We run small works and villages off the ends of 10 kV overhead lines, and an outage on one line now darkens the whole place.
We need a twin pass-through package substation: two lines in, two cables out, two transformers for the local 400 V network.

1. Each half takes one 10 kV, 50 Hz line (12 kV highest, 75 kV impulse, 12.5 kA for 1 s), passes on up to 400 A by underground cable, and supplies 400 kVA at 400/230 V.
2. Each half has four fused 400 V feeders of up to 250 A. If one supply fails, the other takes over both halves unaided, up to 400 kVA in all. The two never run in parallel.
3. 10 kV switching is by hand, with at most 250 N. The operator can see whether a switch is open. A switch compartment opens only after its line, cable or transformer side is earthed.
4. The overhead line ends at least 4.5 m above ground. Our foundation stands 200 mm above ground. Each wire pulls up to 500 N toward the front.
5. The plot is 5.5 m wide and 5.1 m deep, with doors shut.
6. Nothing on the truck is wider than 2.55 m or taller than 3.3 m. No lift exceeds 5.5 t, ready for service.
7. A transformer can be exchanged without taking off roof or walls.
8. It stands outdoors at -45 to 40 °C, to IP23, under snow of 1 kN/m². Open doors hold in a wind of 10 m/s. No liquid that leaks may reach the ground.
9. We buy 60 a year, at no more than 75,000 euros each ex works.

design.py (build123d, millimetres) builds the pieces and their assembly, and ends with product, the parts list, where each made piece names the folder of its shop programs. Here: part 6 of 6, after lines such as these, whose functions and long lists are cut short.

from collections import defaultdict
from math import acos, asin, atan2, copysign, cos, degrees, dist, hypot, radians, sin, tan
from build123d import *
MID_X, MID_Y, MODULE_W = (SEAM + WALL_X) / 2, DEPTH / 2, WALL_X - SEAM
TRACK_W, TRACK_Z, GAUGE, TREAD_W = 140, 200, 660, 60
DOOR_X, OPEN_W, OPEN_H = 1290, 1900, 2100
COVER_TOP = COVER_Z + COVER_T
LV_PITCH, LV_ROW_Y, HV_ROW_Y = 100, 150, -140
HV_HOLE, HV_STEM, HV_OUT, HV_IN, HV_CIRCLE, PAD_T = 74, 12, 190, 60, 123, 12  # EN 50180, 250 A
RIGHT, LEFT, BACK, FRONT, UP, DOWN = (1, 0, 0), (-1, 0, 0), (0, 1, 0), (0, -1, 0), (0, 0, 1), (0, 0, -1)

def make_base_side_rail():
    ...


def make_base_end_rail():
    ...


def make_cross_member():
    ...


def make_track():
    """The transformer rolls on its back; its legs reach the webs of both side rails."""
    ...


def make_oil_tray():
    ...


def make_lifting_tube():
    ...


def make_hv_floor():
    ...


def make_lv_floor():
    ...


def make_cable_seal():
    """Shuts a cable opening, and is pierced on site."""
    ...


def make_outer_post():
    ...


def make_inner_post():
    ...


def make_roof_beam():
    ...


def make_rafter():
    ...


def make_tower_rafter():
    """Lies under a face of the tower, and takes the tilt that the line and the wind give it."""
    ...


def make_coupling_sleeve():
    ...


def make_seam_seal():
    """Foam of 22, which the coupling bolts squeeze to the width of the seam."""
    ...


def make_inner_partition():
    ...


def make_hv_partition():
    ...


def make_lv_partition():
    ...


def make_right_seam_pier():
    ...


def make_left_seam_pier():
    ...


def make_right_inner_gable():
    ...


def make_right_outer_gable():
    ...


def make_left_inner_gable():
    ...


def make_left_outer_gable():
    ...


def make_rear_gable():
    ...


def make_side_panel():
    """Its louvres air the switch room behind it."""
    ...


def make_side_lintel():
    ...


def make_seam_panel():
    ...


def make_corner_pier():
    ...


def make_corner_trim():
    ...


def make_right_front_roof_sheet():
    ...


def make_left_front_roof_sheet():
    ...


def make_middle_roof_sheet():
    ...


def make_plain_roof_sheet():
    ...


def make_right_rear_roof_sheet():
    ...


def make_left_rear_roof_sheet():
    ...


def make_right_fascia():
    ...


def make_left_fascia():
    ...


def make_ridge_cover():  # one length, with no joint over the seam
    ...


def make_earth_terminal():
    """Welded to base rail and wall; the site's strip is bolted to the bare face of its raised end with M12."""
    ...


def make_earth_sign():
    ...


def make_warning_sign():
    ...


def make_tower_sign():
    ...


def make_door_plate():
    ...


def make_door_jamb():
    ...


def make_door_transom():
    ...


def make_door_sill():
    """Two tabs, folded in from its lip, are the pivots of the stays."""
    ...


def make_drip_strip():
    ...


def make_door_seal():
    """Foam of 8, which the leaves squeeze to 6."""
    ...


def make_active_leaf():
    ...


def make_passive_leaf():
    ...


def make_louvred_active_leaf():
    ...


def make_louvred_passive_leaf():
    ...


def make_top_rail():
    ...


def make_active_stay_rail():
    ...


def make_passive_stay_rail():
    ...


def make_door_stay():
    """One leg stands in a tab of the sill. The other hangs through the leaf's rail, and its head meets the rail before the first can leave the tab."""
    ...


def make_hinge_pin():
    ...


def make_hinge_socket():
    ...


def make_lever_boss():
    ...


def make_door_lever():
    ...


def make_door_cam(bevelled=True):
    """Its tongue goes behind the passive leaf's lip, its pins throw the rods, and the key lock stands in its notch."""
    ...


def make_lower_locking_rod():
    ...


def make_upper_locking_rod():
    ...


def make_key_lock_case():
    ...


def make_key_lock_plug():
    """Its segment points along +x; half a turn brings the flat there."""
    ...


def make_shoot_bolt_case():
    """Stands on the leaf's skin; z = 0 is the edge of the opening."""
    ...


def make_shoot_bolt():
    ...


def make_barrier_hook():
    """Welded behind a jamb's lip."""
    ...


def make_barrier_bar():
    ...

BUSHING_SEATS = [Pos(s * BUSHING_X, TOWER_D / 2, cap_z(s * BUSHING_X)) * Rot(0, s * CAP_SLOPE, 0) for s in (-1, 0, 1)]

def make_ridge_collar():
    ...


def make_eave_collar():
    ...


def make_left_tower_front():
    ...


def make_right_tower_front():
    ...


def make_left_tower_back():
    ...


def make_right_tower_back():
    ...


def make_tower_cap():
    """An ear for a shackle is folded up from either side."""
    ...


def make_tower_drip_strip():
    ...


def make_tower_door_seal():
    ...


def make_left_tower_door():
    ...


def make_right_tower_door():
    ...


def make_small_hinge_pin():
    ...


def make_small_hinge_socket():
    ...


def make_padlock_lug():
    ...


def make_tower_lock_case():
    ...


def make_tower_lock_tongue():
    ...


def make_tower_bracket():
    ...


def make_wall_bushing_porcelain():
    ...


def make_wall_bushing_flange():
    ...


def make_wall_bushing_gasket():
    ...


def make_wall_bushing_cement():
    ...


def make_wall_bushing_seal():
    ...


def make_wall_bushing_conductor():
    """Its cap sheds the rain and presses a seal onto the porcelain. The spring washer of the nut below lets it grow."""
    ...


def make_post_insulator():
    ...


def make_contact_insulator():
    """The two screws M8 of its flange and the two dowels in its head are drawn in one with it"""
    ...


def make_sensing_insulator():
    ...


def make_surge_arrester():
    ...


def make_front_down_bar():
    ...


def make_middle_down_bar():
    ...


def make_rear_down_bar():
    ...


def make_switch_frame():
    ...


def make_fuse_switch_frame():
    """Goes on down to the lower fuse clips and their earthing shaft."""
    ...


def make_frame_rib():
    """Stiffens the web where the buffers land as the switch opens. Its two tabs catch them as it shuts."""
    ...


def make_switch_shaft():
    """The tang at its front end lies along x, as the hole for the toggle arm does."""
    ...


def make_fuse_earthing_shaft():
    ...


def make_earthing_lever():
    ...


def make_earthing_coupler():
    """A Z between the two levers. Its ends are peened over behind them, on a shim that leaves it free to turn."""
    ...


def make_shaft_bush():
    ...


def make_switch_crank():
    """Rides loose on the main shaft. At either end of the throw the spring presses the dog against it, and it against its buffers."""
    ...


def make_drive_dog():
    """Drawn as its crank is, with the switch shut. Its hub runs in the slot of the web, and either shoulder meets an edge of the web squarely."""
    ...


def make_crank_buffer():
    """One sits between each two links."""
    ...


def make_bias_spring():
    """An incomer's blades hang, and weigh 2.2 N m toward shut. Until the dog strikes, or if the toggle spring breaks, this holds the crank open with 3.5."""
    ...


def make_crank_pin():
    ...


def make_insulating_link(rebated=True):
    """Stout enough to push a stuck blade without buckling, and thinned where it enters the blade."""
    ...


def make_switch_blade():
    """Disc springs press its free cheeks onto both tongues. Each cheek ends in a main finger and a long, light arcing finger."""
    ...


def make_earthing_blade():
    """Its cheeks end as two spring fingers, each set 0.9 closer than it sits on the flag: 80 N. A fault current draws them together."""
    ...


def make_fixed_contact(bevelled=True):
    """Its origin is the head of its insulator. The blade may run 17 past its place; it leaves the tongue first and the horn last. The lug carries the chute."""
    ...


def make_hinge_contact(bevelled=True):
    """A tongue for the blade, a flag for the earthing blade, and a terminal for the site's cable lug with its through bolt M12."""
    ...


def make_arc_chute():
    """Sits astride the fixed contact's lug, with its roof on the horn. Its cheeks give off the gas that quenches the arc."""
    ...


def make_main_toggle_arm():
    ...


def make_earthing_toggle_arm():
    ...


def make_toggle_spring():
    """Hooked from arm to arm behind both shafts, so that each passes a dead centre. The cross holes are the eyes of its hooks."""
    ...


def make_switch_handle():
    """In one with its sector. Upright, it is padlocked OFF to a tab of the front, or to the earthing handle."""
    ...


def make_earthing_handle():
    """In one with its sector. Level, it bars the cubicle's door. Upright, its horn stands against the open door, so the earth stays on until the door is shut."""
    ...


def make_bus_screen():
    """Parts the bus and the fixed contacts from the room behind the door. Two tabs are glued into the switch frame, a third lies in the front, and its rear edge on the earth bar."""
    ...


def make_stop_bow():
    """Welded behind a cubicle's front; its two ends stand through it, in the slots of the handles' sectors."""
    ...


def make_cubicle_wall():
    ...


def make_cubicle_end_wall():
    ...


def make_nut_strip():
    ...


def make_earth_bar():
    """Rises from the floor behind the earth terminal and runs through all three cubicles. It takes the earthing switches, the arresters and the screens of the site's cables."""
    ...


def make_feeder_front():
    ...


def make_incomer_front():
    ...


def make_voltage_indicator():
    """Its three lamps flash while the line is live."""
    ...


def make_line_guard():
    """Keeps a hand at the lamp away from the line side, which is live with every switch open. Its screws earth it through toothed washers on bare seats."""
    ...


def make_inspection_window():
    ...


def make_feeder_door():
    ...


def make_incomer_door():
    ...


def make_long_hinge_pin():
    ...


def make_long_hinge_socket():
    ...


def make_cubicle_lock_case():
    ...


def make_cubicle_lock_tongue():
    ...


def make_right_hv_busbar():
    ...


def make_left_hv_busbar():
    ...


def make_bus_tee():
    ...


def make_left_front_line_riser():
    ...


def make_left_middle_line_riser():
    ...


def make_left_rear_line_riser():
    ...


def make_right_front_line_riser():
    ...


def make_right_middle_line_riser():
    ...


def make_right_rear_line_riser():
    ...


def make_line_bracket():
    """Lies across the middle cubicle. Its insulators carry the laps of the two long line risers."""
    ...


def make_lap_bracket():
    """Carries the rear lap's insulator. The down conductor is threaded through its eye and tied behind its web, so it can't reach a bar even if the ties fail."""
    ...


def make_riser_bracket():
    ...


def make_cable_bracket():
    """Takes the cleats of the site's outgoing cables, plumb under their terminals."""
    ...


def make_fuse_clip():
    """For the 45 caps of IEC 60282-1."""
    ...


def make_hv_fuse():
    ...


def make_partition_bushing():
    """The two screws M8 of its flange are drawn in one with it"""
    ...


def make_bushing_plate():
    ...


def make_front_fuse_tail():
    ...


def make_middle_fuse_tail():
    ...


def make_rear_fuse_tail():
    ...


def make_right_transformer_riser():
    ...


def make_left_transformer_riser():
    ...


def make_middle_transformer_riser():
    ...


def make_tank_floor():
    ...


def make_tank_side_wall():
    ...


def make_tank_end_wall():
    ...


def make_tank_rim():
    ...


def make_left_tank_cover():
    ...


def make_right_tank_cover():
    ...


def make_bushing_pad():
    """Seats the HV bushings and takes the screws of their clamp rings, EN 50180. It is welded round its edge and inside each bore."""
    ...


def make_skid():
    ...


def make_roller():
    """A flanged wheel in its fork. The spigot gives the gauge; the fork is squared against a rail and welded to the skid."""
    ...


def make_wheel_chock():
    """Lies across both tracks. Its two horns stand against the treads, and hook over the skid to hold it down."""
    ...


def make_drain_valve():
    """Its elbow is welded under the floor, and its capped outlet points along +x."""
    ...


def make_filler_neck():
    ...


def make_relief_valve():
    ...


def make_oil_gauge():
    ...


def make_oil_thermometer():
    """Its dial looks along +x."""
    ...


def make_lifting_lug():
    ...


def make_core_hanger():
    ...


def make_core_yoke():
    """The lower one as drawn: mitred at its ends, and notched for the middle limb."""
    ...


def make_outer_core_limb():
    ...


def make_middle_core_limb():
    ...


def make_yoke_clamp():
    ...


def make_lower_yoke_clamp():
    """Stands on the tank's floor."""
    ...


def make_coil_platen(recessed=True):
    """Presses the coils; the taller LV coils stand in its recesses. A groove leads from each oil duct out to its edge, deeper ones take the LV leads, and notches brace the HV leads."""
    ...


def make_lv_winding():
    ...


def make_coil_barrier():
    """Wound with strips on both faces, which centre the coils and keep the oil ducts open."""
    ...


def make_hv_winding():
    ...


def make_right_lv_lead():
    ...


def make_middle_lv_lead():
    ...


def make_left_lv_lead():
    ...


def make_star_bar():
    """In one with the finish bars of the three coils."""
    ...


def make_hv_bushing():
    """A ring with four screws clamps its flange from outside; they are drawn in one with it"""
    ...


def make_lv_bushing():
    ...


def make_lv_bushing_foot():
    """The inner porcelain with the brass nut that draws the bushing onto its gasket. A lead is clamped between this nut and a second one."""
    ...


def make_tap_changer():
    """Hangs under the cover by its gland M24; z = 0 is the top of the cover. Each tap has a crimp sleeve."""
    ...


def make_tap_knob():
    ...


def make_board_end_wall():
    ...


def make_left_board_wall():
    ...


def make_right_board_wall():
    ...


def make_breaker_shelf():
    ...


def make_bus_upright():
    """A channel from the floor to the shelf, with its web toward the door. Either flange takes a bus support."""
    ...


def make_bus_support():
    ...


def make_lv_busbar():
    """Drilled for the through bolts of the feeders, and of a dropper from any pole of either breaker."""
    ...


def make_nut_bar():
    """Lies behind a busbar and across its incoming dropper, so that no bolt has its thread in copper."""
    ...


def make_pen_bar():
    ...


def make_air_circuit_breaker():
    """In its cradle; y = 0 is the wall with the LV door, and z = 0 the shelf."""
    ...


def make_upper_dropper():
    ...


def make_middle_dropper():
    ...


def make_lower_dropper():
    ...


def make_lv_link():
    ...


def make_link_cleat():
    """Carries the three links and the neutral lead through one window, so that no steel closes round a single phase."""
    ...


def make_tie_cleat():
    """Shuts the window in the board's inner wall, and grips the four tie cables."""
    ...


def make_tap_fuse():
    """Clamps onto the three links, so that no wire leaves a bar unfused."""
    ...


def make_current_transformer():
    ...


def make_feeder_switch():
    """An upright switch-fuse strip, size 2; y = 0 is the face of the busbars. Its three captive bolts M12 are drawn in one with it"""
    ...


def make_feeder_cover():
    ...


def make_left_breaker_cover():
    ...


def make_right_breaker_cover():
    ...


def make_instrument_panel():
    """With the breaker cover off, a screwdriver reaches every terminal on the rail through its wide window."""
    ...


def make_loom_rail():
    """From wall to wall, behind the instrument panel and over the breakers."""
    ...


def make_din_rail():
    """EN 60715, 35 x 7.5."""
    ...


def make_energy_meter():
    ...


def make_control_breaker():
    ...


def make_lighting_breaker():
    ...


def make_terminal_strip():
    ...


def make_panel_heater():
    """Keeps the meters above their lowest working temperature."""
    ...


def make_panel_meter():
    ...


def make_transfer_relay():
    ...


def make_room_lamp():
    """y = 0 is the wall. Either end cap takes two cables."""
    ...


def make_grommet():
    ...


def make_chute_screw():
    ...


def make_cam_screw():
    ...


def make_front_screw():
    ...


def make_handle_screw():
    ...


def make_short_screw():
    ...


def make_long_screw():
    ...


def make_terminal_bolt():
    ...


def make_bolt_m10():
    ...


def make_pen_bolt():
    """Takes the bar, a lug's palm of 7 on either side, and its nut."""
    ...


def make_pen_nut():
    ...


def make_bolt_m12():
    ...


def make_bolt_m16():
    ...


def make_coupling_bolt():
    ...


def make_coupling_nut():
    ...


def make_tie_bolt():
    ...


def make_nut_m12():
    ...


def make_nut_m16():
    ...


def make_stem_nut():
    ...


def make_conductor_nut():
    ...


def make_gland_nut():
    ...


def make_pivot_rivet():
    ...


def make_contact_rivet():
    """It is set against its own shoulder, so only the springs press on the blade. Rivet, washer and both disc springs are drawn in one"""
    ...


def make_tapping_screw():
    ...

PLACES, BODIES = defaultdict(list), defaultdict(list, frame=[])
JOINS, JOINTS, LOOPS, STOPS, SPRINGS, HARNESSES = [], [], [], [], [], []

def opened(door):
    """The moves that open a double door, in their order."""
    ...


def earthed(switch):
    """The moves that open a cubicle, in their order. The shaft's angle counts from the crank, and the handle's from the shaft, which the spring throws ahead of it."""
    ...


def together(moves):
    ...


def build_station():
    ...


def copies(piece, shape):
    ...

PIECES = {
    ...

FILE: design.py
    "Pivot rivet": {"bought": "RIVET 8x11"}, "Tapping screw": {"bought": "TAPPING 4.8x13"},
}
for riveted in ("Crank pin", "Earthing coupler", "Contact rivet"):
    PIECES[riveted]["set"] = True

if __name__ == "__main__":
    order = build_station()
    assembly = Compound(children=[
        *copies("Base side rail", make_base_side_rail()),  # Base side rail
        *copies("Base end rail", make_base_end_rail()),  # Base end rail
        *copies("Cross member", make_cross_member()),  # Cross member
        *copies("Track", make_track()),  # Track
        *copies("Oil tray", make_oil_tray()),  # Oil tray
        *copies("Lifting tube", make_lifting_tube()),  # Lifting tube
        *copies("Wheel chock", make_wheel_chock()),  # Wheel chock
        *copies("HV floor", make_hv_floor()),  # HV floor
        *copies("LV floor", make_lv_floor()),  # LV floor
        *copies("Inner post", make_inner_post()),  # Inner post
        *copies("Outer post", make_outer_post()),  # Outer post
        *copies("Roof beam", make_roof_beam()),  # Roof beam
        *copies("Rafter", make_rafter()),  # Rafter
        *copies("Tower rafter", make_tower_rafter()),  # Tower rafter
        *copies("Ridge collar", make_ridge_collar()),  # Ridge collar
        *copies("Eave collar", make_eave_collar()),  # Eave collar
        *copies("Coupling sleeve", make_coupling_sleeve()),  # Coupling sleeve
        *copies("Inner partition", make_inner_partition()),  # Inner partition
        *copies("HV partition", make_hv_partition()),  # HV partition
        *copies("LV partition", make_lv_partition()),  # LV partition
        *copies("Corner pier", make_corner_pier()),  # Corner pier
        *copies("Left seam pier", make_left_seam_pier()),  # Left seam pier
        *copies("Right seam pier", make_right_seam_pier()),  # Right seam pier
        *copies("Left inner gable", make_left_inner_gable()),  # Left inner gable
        *copies("Left outer gable", make_left_outer_gable()),  # Left outer gable
        *copies("Right inner gable", make_right_inner_gable()),  # Right inner gable
        *copies("Right outer gable", make_right_outer_gable()),  # Right outer gable
        *copies("Rear gable", make_rear_gable()),  # Rear gable
        *copies("Side panel", make_side_panel()),  # Side panel
        *copies("Side lintel", make_side_lintel()),  # Side lintel
        *copies("Seam panel", make_seam_panel()),  # Seam panel
        *copies("Left front roof sheet", make_left_front_roof_sheet()),  # Left front roof sheet
        *copies("Right front roof sheet", make_right_front_roof_sheet()),  # Right front roof sheet
        *copies("Middle roof sheet", make_middle_roof_sheet()),  # Middle roof sheet
        *copies("Plain roof sheet", make_plain_roof_sheet()),  # Plain roof sheet
        *copies("Left rear roof sheet", make_left_rear_roof_sheet()),  # Left rear roof sheet
        *copies("Right rear roof sheet", make_right_rear_roof_sheet()),  # Right rear roof sheet
        *copies("Left fascia", make_left_fascia()),  # Left fascia
        *copies("Right fascia", make_right_fascia()),  # Right fascia
        *copies("Ridge cover", make_ridge_cover()),  # Ridge cover
        *copies("Corner trim", make_corner_trim()),  # Corner trim
        *copies("Earth terminal", make_earth_terminal()),  # Earth terminal
        *copies("Cable seal", make_cable_seal()),  # Cable seal
        *copies("Seam seal", make_seam_seal()),  # Seam seal
        *copies("Earth sign", make_earth_sign()),  # Earth sign
        *copies("Warning sign", make_warning_sign()),  # Warning sign
        *copies("Tower sign", make_tower_sign()),  # Tower sign
        *copies("Door plate", make_door_plate()),  # Door plate
        *copies("Door jamb", make_door_jamb()),  # Door jamb
        *copies("Door transom", make_door_transom()),  # Door transom
        *copies("Door sill", make_door_sill()),  # Door sill
        *copies("Lever boss", make_lever_boss()),  # Lever boss
        *copies("Barrier hook", make_barrier_hook()),  # Barrier hook
        *copies("Active leaf", make_active_leaf()),  # Active leaf
        *copies("Passive leaf", make_passive_leaf()),  # Passive leaf
        *copies("Louvred active leaf", make_louvred_active_leaf()),  # Louvred active leaf
        *copies("Louvred passive leaf", make_louvred_passive_leaf()),  # Louvred passive leaf
        *copies("Top rail", make_top_rail()),  # Top rail
        *copies("Active stay rail", make_active_stay_rail()),  # Active stay rail
        *copies("Passive stay rail", make_passive_stay_rail()),  # Passive stay rail
        *copies("Door stay", make_door_stay()),  # Door stay
        *copies("Drip strip", make_drip_strip()),  # Drip strip
        *copies("Door cam", make_door_cam()),  # Door cam
        *copies("Lower locking rod", make_lower_locking_rod()),  # Lower locking rod
        *copies("Upper locking rod", make_upper_locking_rod()),  # Upper locking rod
        *copies("Barrier bar", make_barrier_bar()),  # Barrier bar
        *copies("Door seal", make_door_seal()),  # Door seal
        *copies("Door lever", make_door_lever()),  # Door lever
        *copies("Hinge pin", make_hinge_pin()),  # Hinge pin
        *copies("Hinge socket", make_hinge_socket()),  # Hinge socket
        *copies("Key lock case", make_key_lock_case()),  # Key lock case
        *copies("Key lock plug", make_key_lock_plug()),  # Key lock plug
        *copies("Shoot bolt case", make_shoot_bolt_case()),  # Shoot bolt case
        *copies("Shoot bolt", make_shoot_bolt()),  # Shoot bolt
        *copies("Left tower front", make_left_tower_front()),  # Left tower front
        *copies("Right tower front", make_right_tower_front()),  # Right tower front
        *copies("Left tower back", make_left_tower_back()),  # Left tower back
        *copies("Right tower back", make_right_tower_back()),  # Right tower back
        *copies("Tower drip strip", make_tower_drip_strip()),  # Tower drip strip
        *copies("Tower cap", make_tower_cap()),  # Tower cap
        *copies("Tower bracket", make_tower_bracket()),  # Tower bracket
        *copies("Left tower door", make_left_tower_door()),  # Left tower door
        *copies("Right tower door", make_right_tower_door()),  # Right tower door
        *copies("Padlock lug", make_padlock_lug()),  # Padlock lug
        *copies("Wall bushing porcelain", make_wall_bushing_porcelain()),  # Wall bushing porcelain
        *copies("Wall bushing flange", make_wall_bushing_flange()),  # Wall bushing flange
        *copies("Wall bushing conductor", make_wall_bushing_conductor()),  # Wall bushing conductor
        *copies("Wall bushing gasket", make_wall_bushing_gasket()),  # Wall bushing gasket
        *copies("Wall bushing cement", make_wall_bushing_cement()),  # Wall bushing cement
        *copies("Wall bushing seal", make_wall_bushing_seal()),  # Wall bushing seal
        *copies("Front down bar", make_front_down_bar()),  # Front down bar
        *copies("Middle down bar", make_middle_down_bar()),  # Middle down bar
        *copies("Rear down bar", make_rear_down_bar()),  # Rear down bar
        *copies("Tower door seal", make_tower_door_seal()),  # Tower door seal
        *copies("Small hinge pin", make_small_hinge_pin()),  # Small hinge pin
        *copies("Small hinge socket", make_small_hinge_socket()),  # Small hinge socket
        *copies("Tower lock case", make_tower_lock_case()),  # Tower lock case
        *copies("Tower lock tongue", make_tower_lock_tongue()),  # Tower lock tongue
        *copies("Surge arrester", make_surge_arrester()),  # Surge arrester
        *copies("Post insulator", make_post_insulator()),  # Post insulator
        *copies("Contact insulator", make_contact_insulator()),  # Contact insulator
        *copies("Sensing insulator", make_sensing_insulator()),  # Sensing insulator
        *copies("Switch frame", make_switch_frame()),  # Switch frame
        *copies("Fuse switch frame", make_fuse_switch_frame()),  # Fuse switch frame
        *copies("Frame rib", make_frame_rib()),  # Frame rib
        *copies("Switch crank", make_switch_crank()),  # Switch crank
        *copies("Drive dog", make_drive_dog()),  # Drive dog
        *copies("Crank pin", make_crank_pin()),  # Crank pin
        *copies("Crank buffer", make_crank_buffer()),  # Crank buffer
        *copies("Contact rivet", make_contact_rivet()),  # Contact rivet
        *copies("Bus screen", make_bus_screen()),  # Bus screen
        *copies("Earthing blade", make_earthing_blade()),  # Earthing blade
        *copies("Main toggle arm", make_main_toggle_arm()),  # Main toggle arm
        *copies("Earthing toggle arm", make_earthing_toggle_arm()),  # Earthing toggle arm
        *copies("Switch shaft", make_switch_shaft()),  # Switch shaft
        *copies("Fuse earthing shaft", make_fuse_earthing_shaft()),  # Fuse earthing shaft
        *copies("Earthing lever", make_earthing_lever()),  # Earthing lever
        *copies("Earthing coupler", make_earthing_coupler()),  # Earthing coupler
        *copies("Switch handle", make_switch_handle()),  # Switch handle
        *copies("Earthing handle", make_earthing_handle()),  # Earthing handle
        *copies("Fixed contact", make_fixed_contact()),  # Fixed contact
        *copies("Hinge contact", make_hinge_contact()),  # Hinge contact
        *copies("Switch blade", make_switch_blade()),  # Switch blade
        *copies("Insulating link", make_insulating_link()),  # Insulating link
        *copies("Arc chute", make_arc_chute()),  # Arc chute
        *copies("Toggle spring", make_toggle_spring()),  # Toggle spring
        *copies("Bias spring", make_bias_spring()),  # Bias spring
        *copies("Shaft bush", make_shaft_bush()),  # Shaft bush
        *copies("Cubicle wall", make_cubicle_wall()),  # Cubicle wall
        *copies("Cubicle end wall", make_cubicle_end_wall()),  # Cubicle end wall
        *copies("Feeder front", make_feeder_front()),  # Feeder front
        *copies("Incomer front", make_incomer_front()),  # Incomer front
        *copies("Feeder door", make_feeder_door()),  # Feeder door
        *copies("Incomer door", make_incomer_door()),  # Incomer door
        *copies("Line guard", make_line_guard()),  # Line guard
        *copies("Stop bow", make_stop_bow()),  # Stop bow
        *copies("Nut strip", make_nut_strip()),  # Nut strip
        *copies("Voltage indicator", make_voltage_indicator()),  # Voltage indicator
        *copies("Earth bar", make_earth_bar()),  # Earth bar
        *copies("Cable bracket", make_cable_bracket()),  # Cable bracket
        *copies("Line bracket", make_line_bracket()),  # Line bracket
        *copies("Lap bracket", make_lap_bracket()),  # Lap bracket
        *copies("Riser bracket", make_riser_bracket()),  # Riser bracket
        *copies("Bushing plate", make_bushing_plate()),  # Bushing plate
        *copies("Inspection window", make_inspection_window()),  # Inspection window
        *copies("Left HV busbar", make_left_hv_busbar()),  # Left HV busbar
        *copies("Right HV busbar", make_right_hv_busbar()),  # Right HV busbar
        *copies("Bus tee", make_bus_tee()),  # Bus tee
        *copies("Left front line riser", make_left_front_line_riser()),  # Left front line riser
        *copies("Left middle line riser", make_left_middle_line_riser()),  # Left middle line riser
        *copies("Left rear line riser", make_left_rear_line_riser()),  # Left rear line riser
        *copies("Right front line riser", make_right_front_line_riser()),  # Right front line riser
        *copies("Right middle line riser", make_right_middle_line_riser()),  # Right middle line riser
        *copies("Right rear line riser", make_right_rear_line_riser()),  # Right rear line riser
        *copies("Front fuse tail", make_front_fuse_tail()),  # Front fuse tail
        *copies("Middle fuse tail", make_middle_fuse_tail()),  # Middle fuse tail
        *copies("Rear fuse tail", make_rear_fuse_tail()),  # Rear fuse tail
        *copies("Left transformer riser", make_left_transformer_riser()),  # Left transformer riser
        *copies("Middle transformer riser", make_middle_transformer_riser()),  # Middle transformer riser
        *copies("Right transformer riser", make_right_transformer_riser()),  # Right transformer riser
        *copies("Fuse clip", make_fuse_clip()),  # Fuse clip
        *copies("Long hinge pin", make_long_hinge_pin()),  # Long hinge pin
        *copies("Long hinge socket", make_long_hinge_socket()),  # Long hinge socket
        *copies("Cubicle lock case", make_cubicle_lock_case()),  # Cubicle lock case
        *copies("Cubicle lock tongue", make_cubicle_lock_tongue()),  # Cubicle lock tongue
        *copies("Partition bushing", make_partition_bushing()),  # Partition bushing
        *copies("HV fuse", make_hv_fuse()),  # HV fuse
        *copies("Tank side wall", make_tank_side_wall()),  # Tank side wall
        *copies("Tank end wall", make_tank_end_wall()),  # Tank end wall
        *copies("Tank floor", make_tank_floor()),  # Tank floor
        *copies("Tank rim", make_tank_rim()),  # Tank rim
        *copies("Left tank cover", make_left_tank_cover()),  # Left tank cover
        *copies("Right tank cover", make_right_tank_cover()),  # Right tank cover
        *copies("Bushing pad", make_bushing_pad()),  # Bushing pad
        *copies("Skid", make_skid()),  # Skid
        *copies("Filler neck", make_filler_neck()),  # Filler neck
        *copies("Lifting lug", make_lifting_lug()),  # Lifting lug
        *copies("Core hanger", make_core_hanger()),  # Core hanger
        *copies("Yoke clamp", make_yoke_clamp()),  # Yoke clamp
        *copies("Lower yoke clamp", make_lower_yoke_clamp()),  # Lower yoke clamp
        *copies("Core yoke", make_core_yoke()),  # Core yoke
        *copies("Outer core limb", make_outer_core_limb()),  # Outer core limb
        *copies("Middle core limb", make_middle_core_limb()),  # Middle core limb
        *copies("Coil platen", make_coil_platen()),  # Coil platen
        *copies("Coil barrier", make_coil_barrier()),  # Coil barrier
        *copies("LV winding", make_lv_winding()),  # LV winding
        *copies("HV winding", make_hv_winding()),  # HV winding
        *copies("Star bar", make_star_bar()),  # Star bar
        *copies("Left LV lead", make_left_lv_lead()),  # Left LV lead
        *copies("Middle LV lead", make_middle_lv_lead()),  # Middle LV lead
        *copies("Right LV lead", make_right_lv_lead()),  # Right LV lead
        *copies("HV bushing", make_hv_bushing()),  # HV bushing
        *copies("LV bushing", make_lv_bushing()),  # LV bushing
        *copies("LV bushing foot", make_lv_bushing_foot()),  # LV bushing foot
        *copies("Roller", make_roller()),  # Roller
        *copies("Drain valve", make_drain_valve()),  # Drain valve
        *copies("Relief valve", make_relief_valve()),  # Relief valve
        *copies("Oil gauge", make_oil_gauge()),  # Oil gauge
        *copies("Oil thermometer", make_oil_thermometer()),  # Oil thermometer
        *copies("Tap changer", make_tap_changer()),  # Tap changer
        *copies("Tap knob", make_tap_knob()),  # Tap knob
        *copies("Gland nut", make_gland_nut()),  # Gland nut
        *copies("Breaker shelf", make_breaker_shelf()),  # Breaker shelf
        *copies("Left board wall", make_left_board_wall()),  # Left board wall
        *copies("Right board wall", make_right_board_wall()),  # Right board wall
        *copies("Board end wall", make_board_end_wall()),  # Board end wall
        *copies("Bus upright", make_bus_upright()),  # Bus upright
        *copies("Feeder cover", make_feeder_cover()),  # Feeder cover
        *copies("Left breaker cover", make_left_breaker_cover()),  # Left breaker cover

        *copies("Right breaker cover", make_right_breaker_cover()),  # Right breaker cover
        *copies("Instrument panel", make_instrument_panel()),  # Instrument panel
        *copies("Loom rail", make_loom_rail()),  # Loom rail
        *copies("Bus support", make_bus_support()),  # Bus support
        *copies("Link cleat", make_link_cleat()),  # Link cleat
        *copies("Tie cleat", make_tie_cleat()),  # Tie cleat
        *copies("LV busbar", make_lv_busbar()),  # LV busbar
        *copies("Nut bar", make_nut_bar()),  # Nut bar
        *copies("PEN bar", make_pen_bar()),  # PEN bar
        *copies("LV link", make_lv_link()),  # LV link
        *copies("Upper dropper", make_upper_dropper()),  # Upper dropper
        *copies("Middle dropper", make_middle_dropper()),  # Middle dropper
        *copies("Lower dropper", make_lower_dropper()),  # Lower dropper
        *copies("Air circuit breaker", make_air_circuit_breaker()),  # Air circuit breaker
        *copies("Feeder switch", make_feeder_switch()),  # Feeder switch
        *copies("Current transformer", make_current_transformer()),  # Current transformer
        *copies("Tap fuse", make_tap_fuse()),  # Tap fuse
        *copies("DIN rail", make_din_rail()),  # DIN rail
        *copies("Energy meter", make_energy_meter()),  # Energy meter
        *copies("Control breaker", make_control_breaker()),  # Control breaker
        *copies("Lighting breaker", make_lighting_breaker()),  # Lighting breaker
        *copies("Terminal strip", make_terminal_strip()),  # Terminal strip
        *copies("Panel heater", make_panel_heater()),  # Panel heater
        *copies("Panel meter", make_panel_meter()),  # Panel meter
        *copies("Transfer relay", make_transfer_relay()),  # Transfer relay
        *copies("Room lamp", make_room_lamp()),  # Room lamp
        *copies("Grommet", make_grommet()),  # Grommet
        *copies("Cam screw", make_cam_screw()),  # Cam screw
        *copies("Front screw", make_front_screw()),  # Front screw
        *copies("Handle screw", make_handle_screw()),  # Handle screw
        *copies("Chute screw", make_chute_screw()),  # Chute screw
        *copies("Short screw", make_short_screw()),  # Short screw
        *copies("Long screw", make_long_screw()),  # Long screw
        *copies("Terminal bolt", make_terminal_bolt()),  # Terminal bolt
        *copies("Bolt M10", make_bolt_m10()),  # Bolt M10
        *copies("PEN bolt", make_pen_bolt()),  # PEN bolt
        *copies("PEN nut", make_pen_nut()),  # PEN nut
        *copies("Bolt M12", make_bolt_m12()),  # Bolt M12
        *copies("Tie bolt", make_tie_bolt()),  # Tie bolt
        *copies("Bolt M16", make_bolt_m16()),  # Bolt M16
        *copies("Nut M12", make_nut_m12()),  # Nut M12
        *copies("Nut M16", make_nut_m16()),  # Nut M16
        *copies("Stem nut", make_stem_nut()),  # Stem nut
        *copies("Conductor nut", make_conductor_nut()),  # Conductor nut
        *copies("Coupling bolt", make_coupling_bolt()),  # Coupling bolt
        *copies("Coupling nut", make_coupling_nut()),  # Coupling nut
        *copies("Pivot rivet", make_pivot_rivet()),  # Pivot rivet
        *copies("Tapping screw", make_tapping_screw()),  # Tapping screw
    ])
    front_doors = [together(moves) for moves in zip(opened("left HV"), opened("right HV"), opened("right side"))]
    cubicles = [together(moves) for moves in zip(earthed("right transformer"), earthed("right incoming"), earthed("left outgoing"))]
    product = {
        "name": "Twin pass-through kiosk substation 2 x 400 kVA, 10 / 0.4 kV",
        "yearly": 60,
        "pieces": PIECES,
        "bodies": dict(BODIES),
        "joins": JOINS,
        "joints": JOINTS,
        "stops": STOPS,
        "loops": LOOPS,
        "springs": SPRINGS,
        "harnesses": HARNESSES,
        "order": order,
        "show": [{"move": move, "seconds": seconds} for move, seconds in zip(front_doors + cubicles, (0.3, 0.4, 1, 0.2, 1, 0.7, 0.1, 0.3, 0.9, 0.3, 0.9))],
        "carries": [{"on": [f"{room} floor-{k}"], "newtons": 1000} for room in ("HV", "LV") for k in (1, 2)]  # a fitter
                   + [{"on": [f"{piece}-{k + 1}" for piece in PIECES if "roof sheet" in piece for k in range(len(PLACES[piece]))], "newtons": 23_000}],  # snow of 1 kN/m2
        "fills": [{"in": f"Tank floor-{k}", "of": "mineral oil", "litres": 395} for k in (1, 2)],
        # Supplies of each half:
        #   10 kV, 400 A, overhead line: tower bushings, down bars with arresters, incoming switch, bus, outgoing switch, the site's cable
        #   10 kV, 23 A, bus: transformer switch, fuses of 50 A, partition bushings, risers, HV windings
        #   400 V, 577 A, LV windings: flexible leads, links with current transformers, incoming breaker, bus, four feeders; section breaker and four tie cables to the other half
        #   400 V, 10 A, links ahead of the incoming breaker: fuses of 20 A on the bars, control breaker, terminal strip, both meters, transfer relay, motors and coils of both breakers; section link to the other half
        #   230 V, 6 A, terminal strip: lighting breaker, panel heater and three room lamps
        #   5 A, current transformers: test links, energy meter and panel meter in series
        #   Neutral and earth: star point, neutral lead, PEN bar, welded frame; earthing shafts and arresters, leads of 95 mm2, earth bar, floor and base, earth terminal
        #   Capacitive taps on the line side of the incoming switch: voltage indicator
        # The transfer relay watches all three phases: one blown HV fuse opens the incoming breaker, as a dead line does.
        # The site's line, outgoing HV cables and feeder cables are not part of the product.
        "spec": {
            "size": [5000, 4600, 4550],
            "grams": 8_000_000,  # an estimate, with oil
            "volts": 10_000, "amps": 400, "hz": 50, "ka": 12.5, "bil_kv": 75, "watts_lost": 12_400, "cooling": "ONAN", "ip": "IP23", "use": "outdoor", "celsius": [-45, 40],
            "hot": {f"Panel heater-{k}": 70 for k in (1, 2)},
            "mates": [["HV fuse-1", "HV fuse 292"], ["Fuse clip-1", "HV clips 292", list(PLACES["HV fuse"][0].position), UP], ["LV bushing-1", "bushing 1/630"],
                      ["Left tank cover-1", "tank hole 1/630", [-DOOR_X, MID_Y + LV_ROW_Y, TRACK_Z + COVER_TOP], UP],
                      ["HV bushing-1", "bushing 24/250"], ["Bushing pad-1", "tank hole 24/250", [-DOOR_X, MID_Y + HV_ROW_Y, TRACK_Z + COVER_TOP + PAD_T], UP],
                      ["DIN rail-1", "DIN rail"], ["Control breaker-1", "DIN foot"], ["Instrument panel-1", "cutout 96"], ["Panel meter-1", "meter 96"],
                      ["Current transformer-1", "CT window 60"]],
            "loads": [*({"on": f"Wall bushing conductor-{k + 1}", "newtons": 500, "way": FRONT} for k in range(len(BUSHING_SEATS))),  # slack spans from the pole
                      {"joint": "left outgoing earthing", "newtons": 250}],
            "work": [{"drive": "left outgoing crank", "by": "spring", "out": "left outgoing blade 1", "travel": 40}],
            "swap": {"pull": RIGHT, "grip": "HV fuse-1", "release": "spring clips", "live": False, "tools": False},
        },
    }
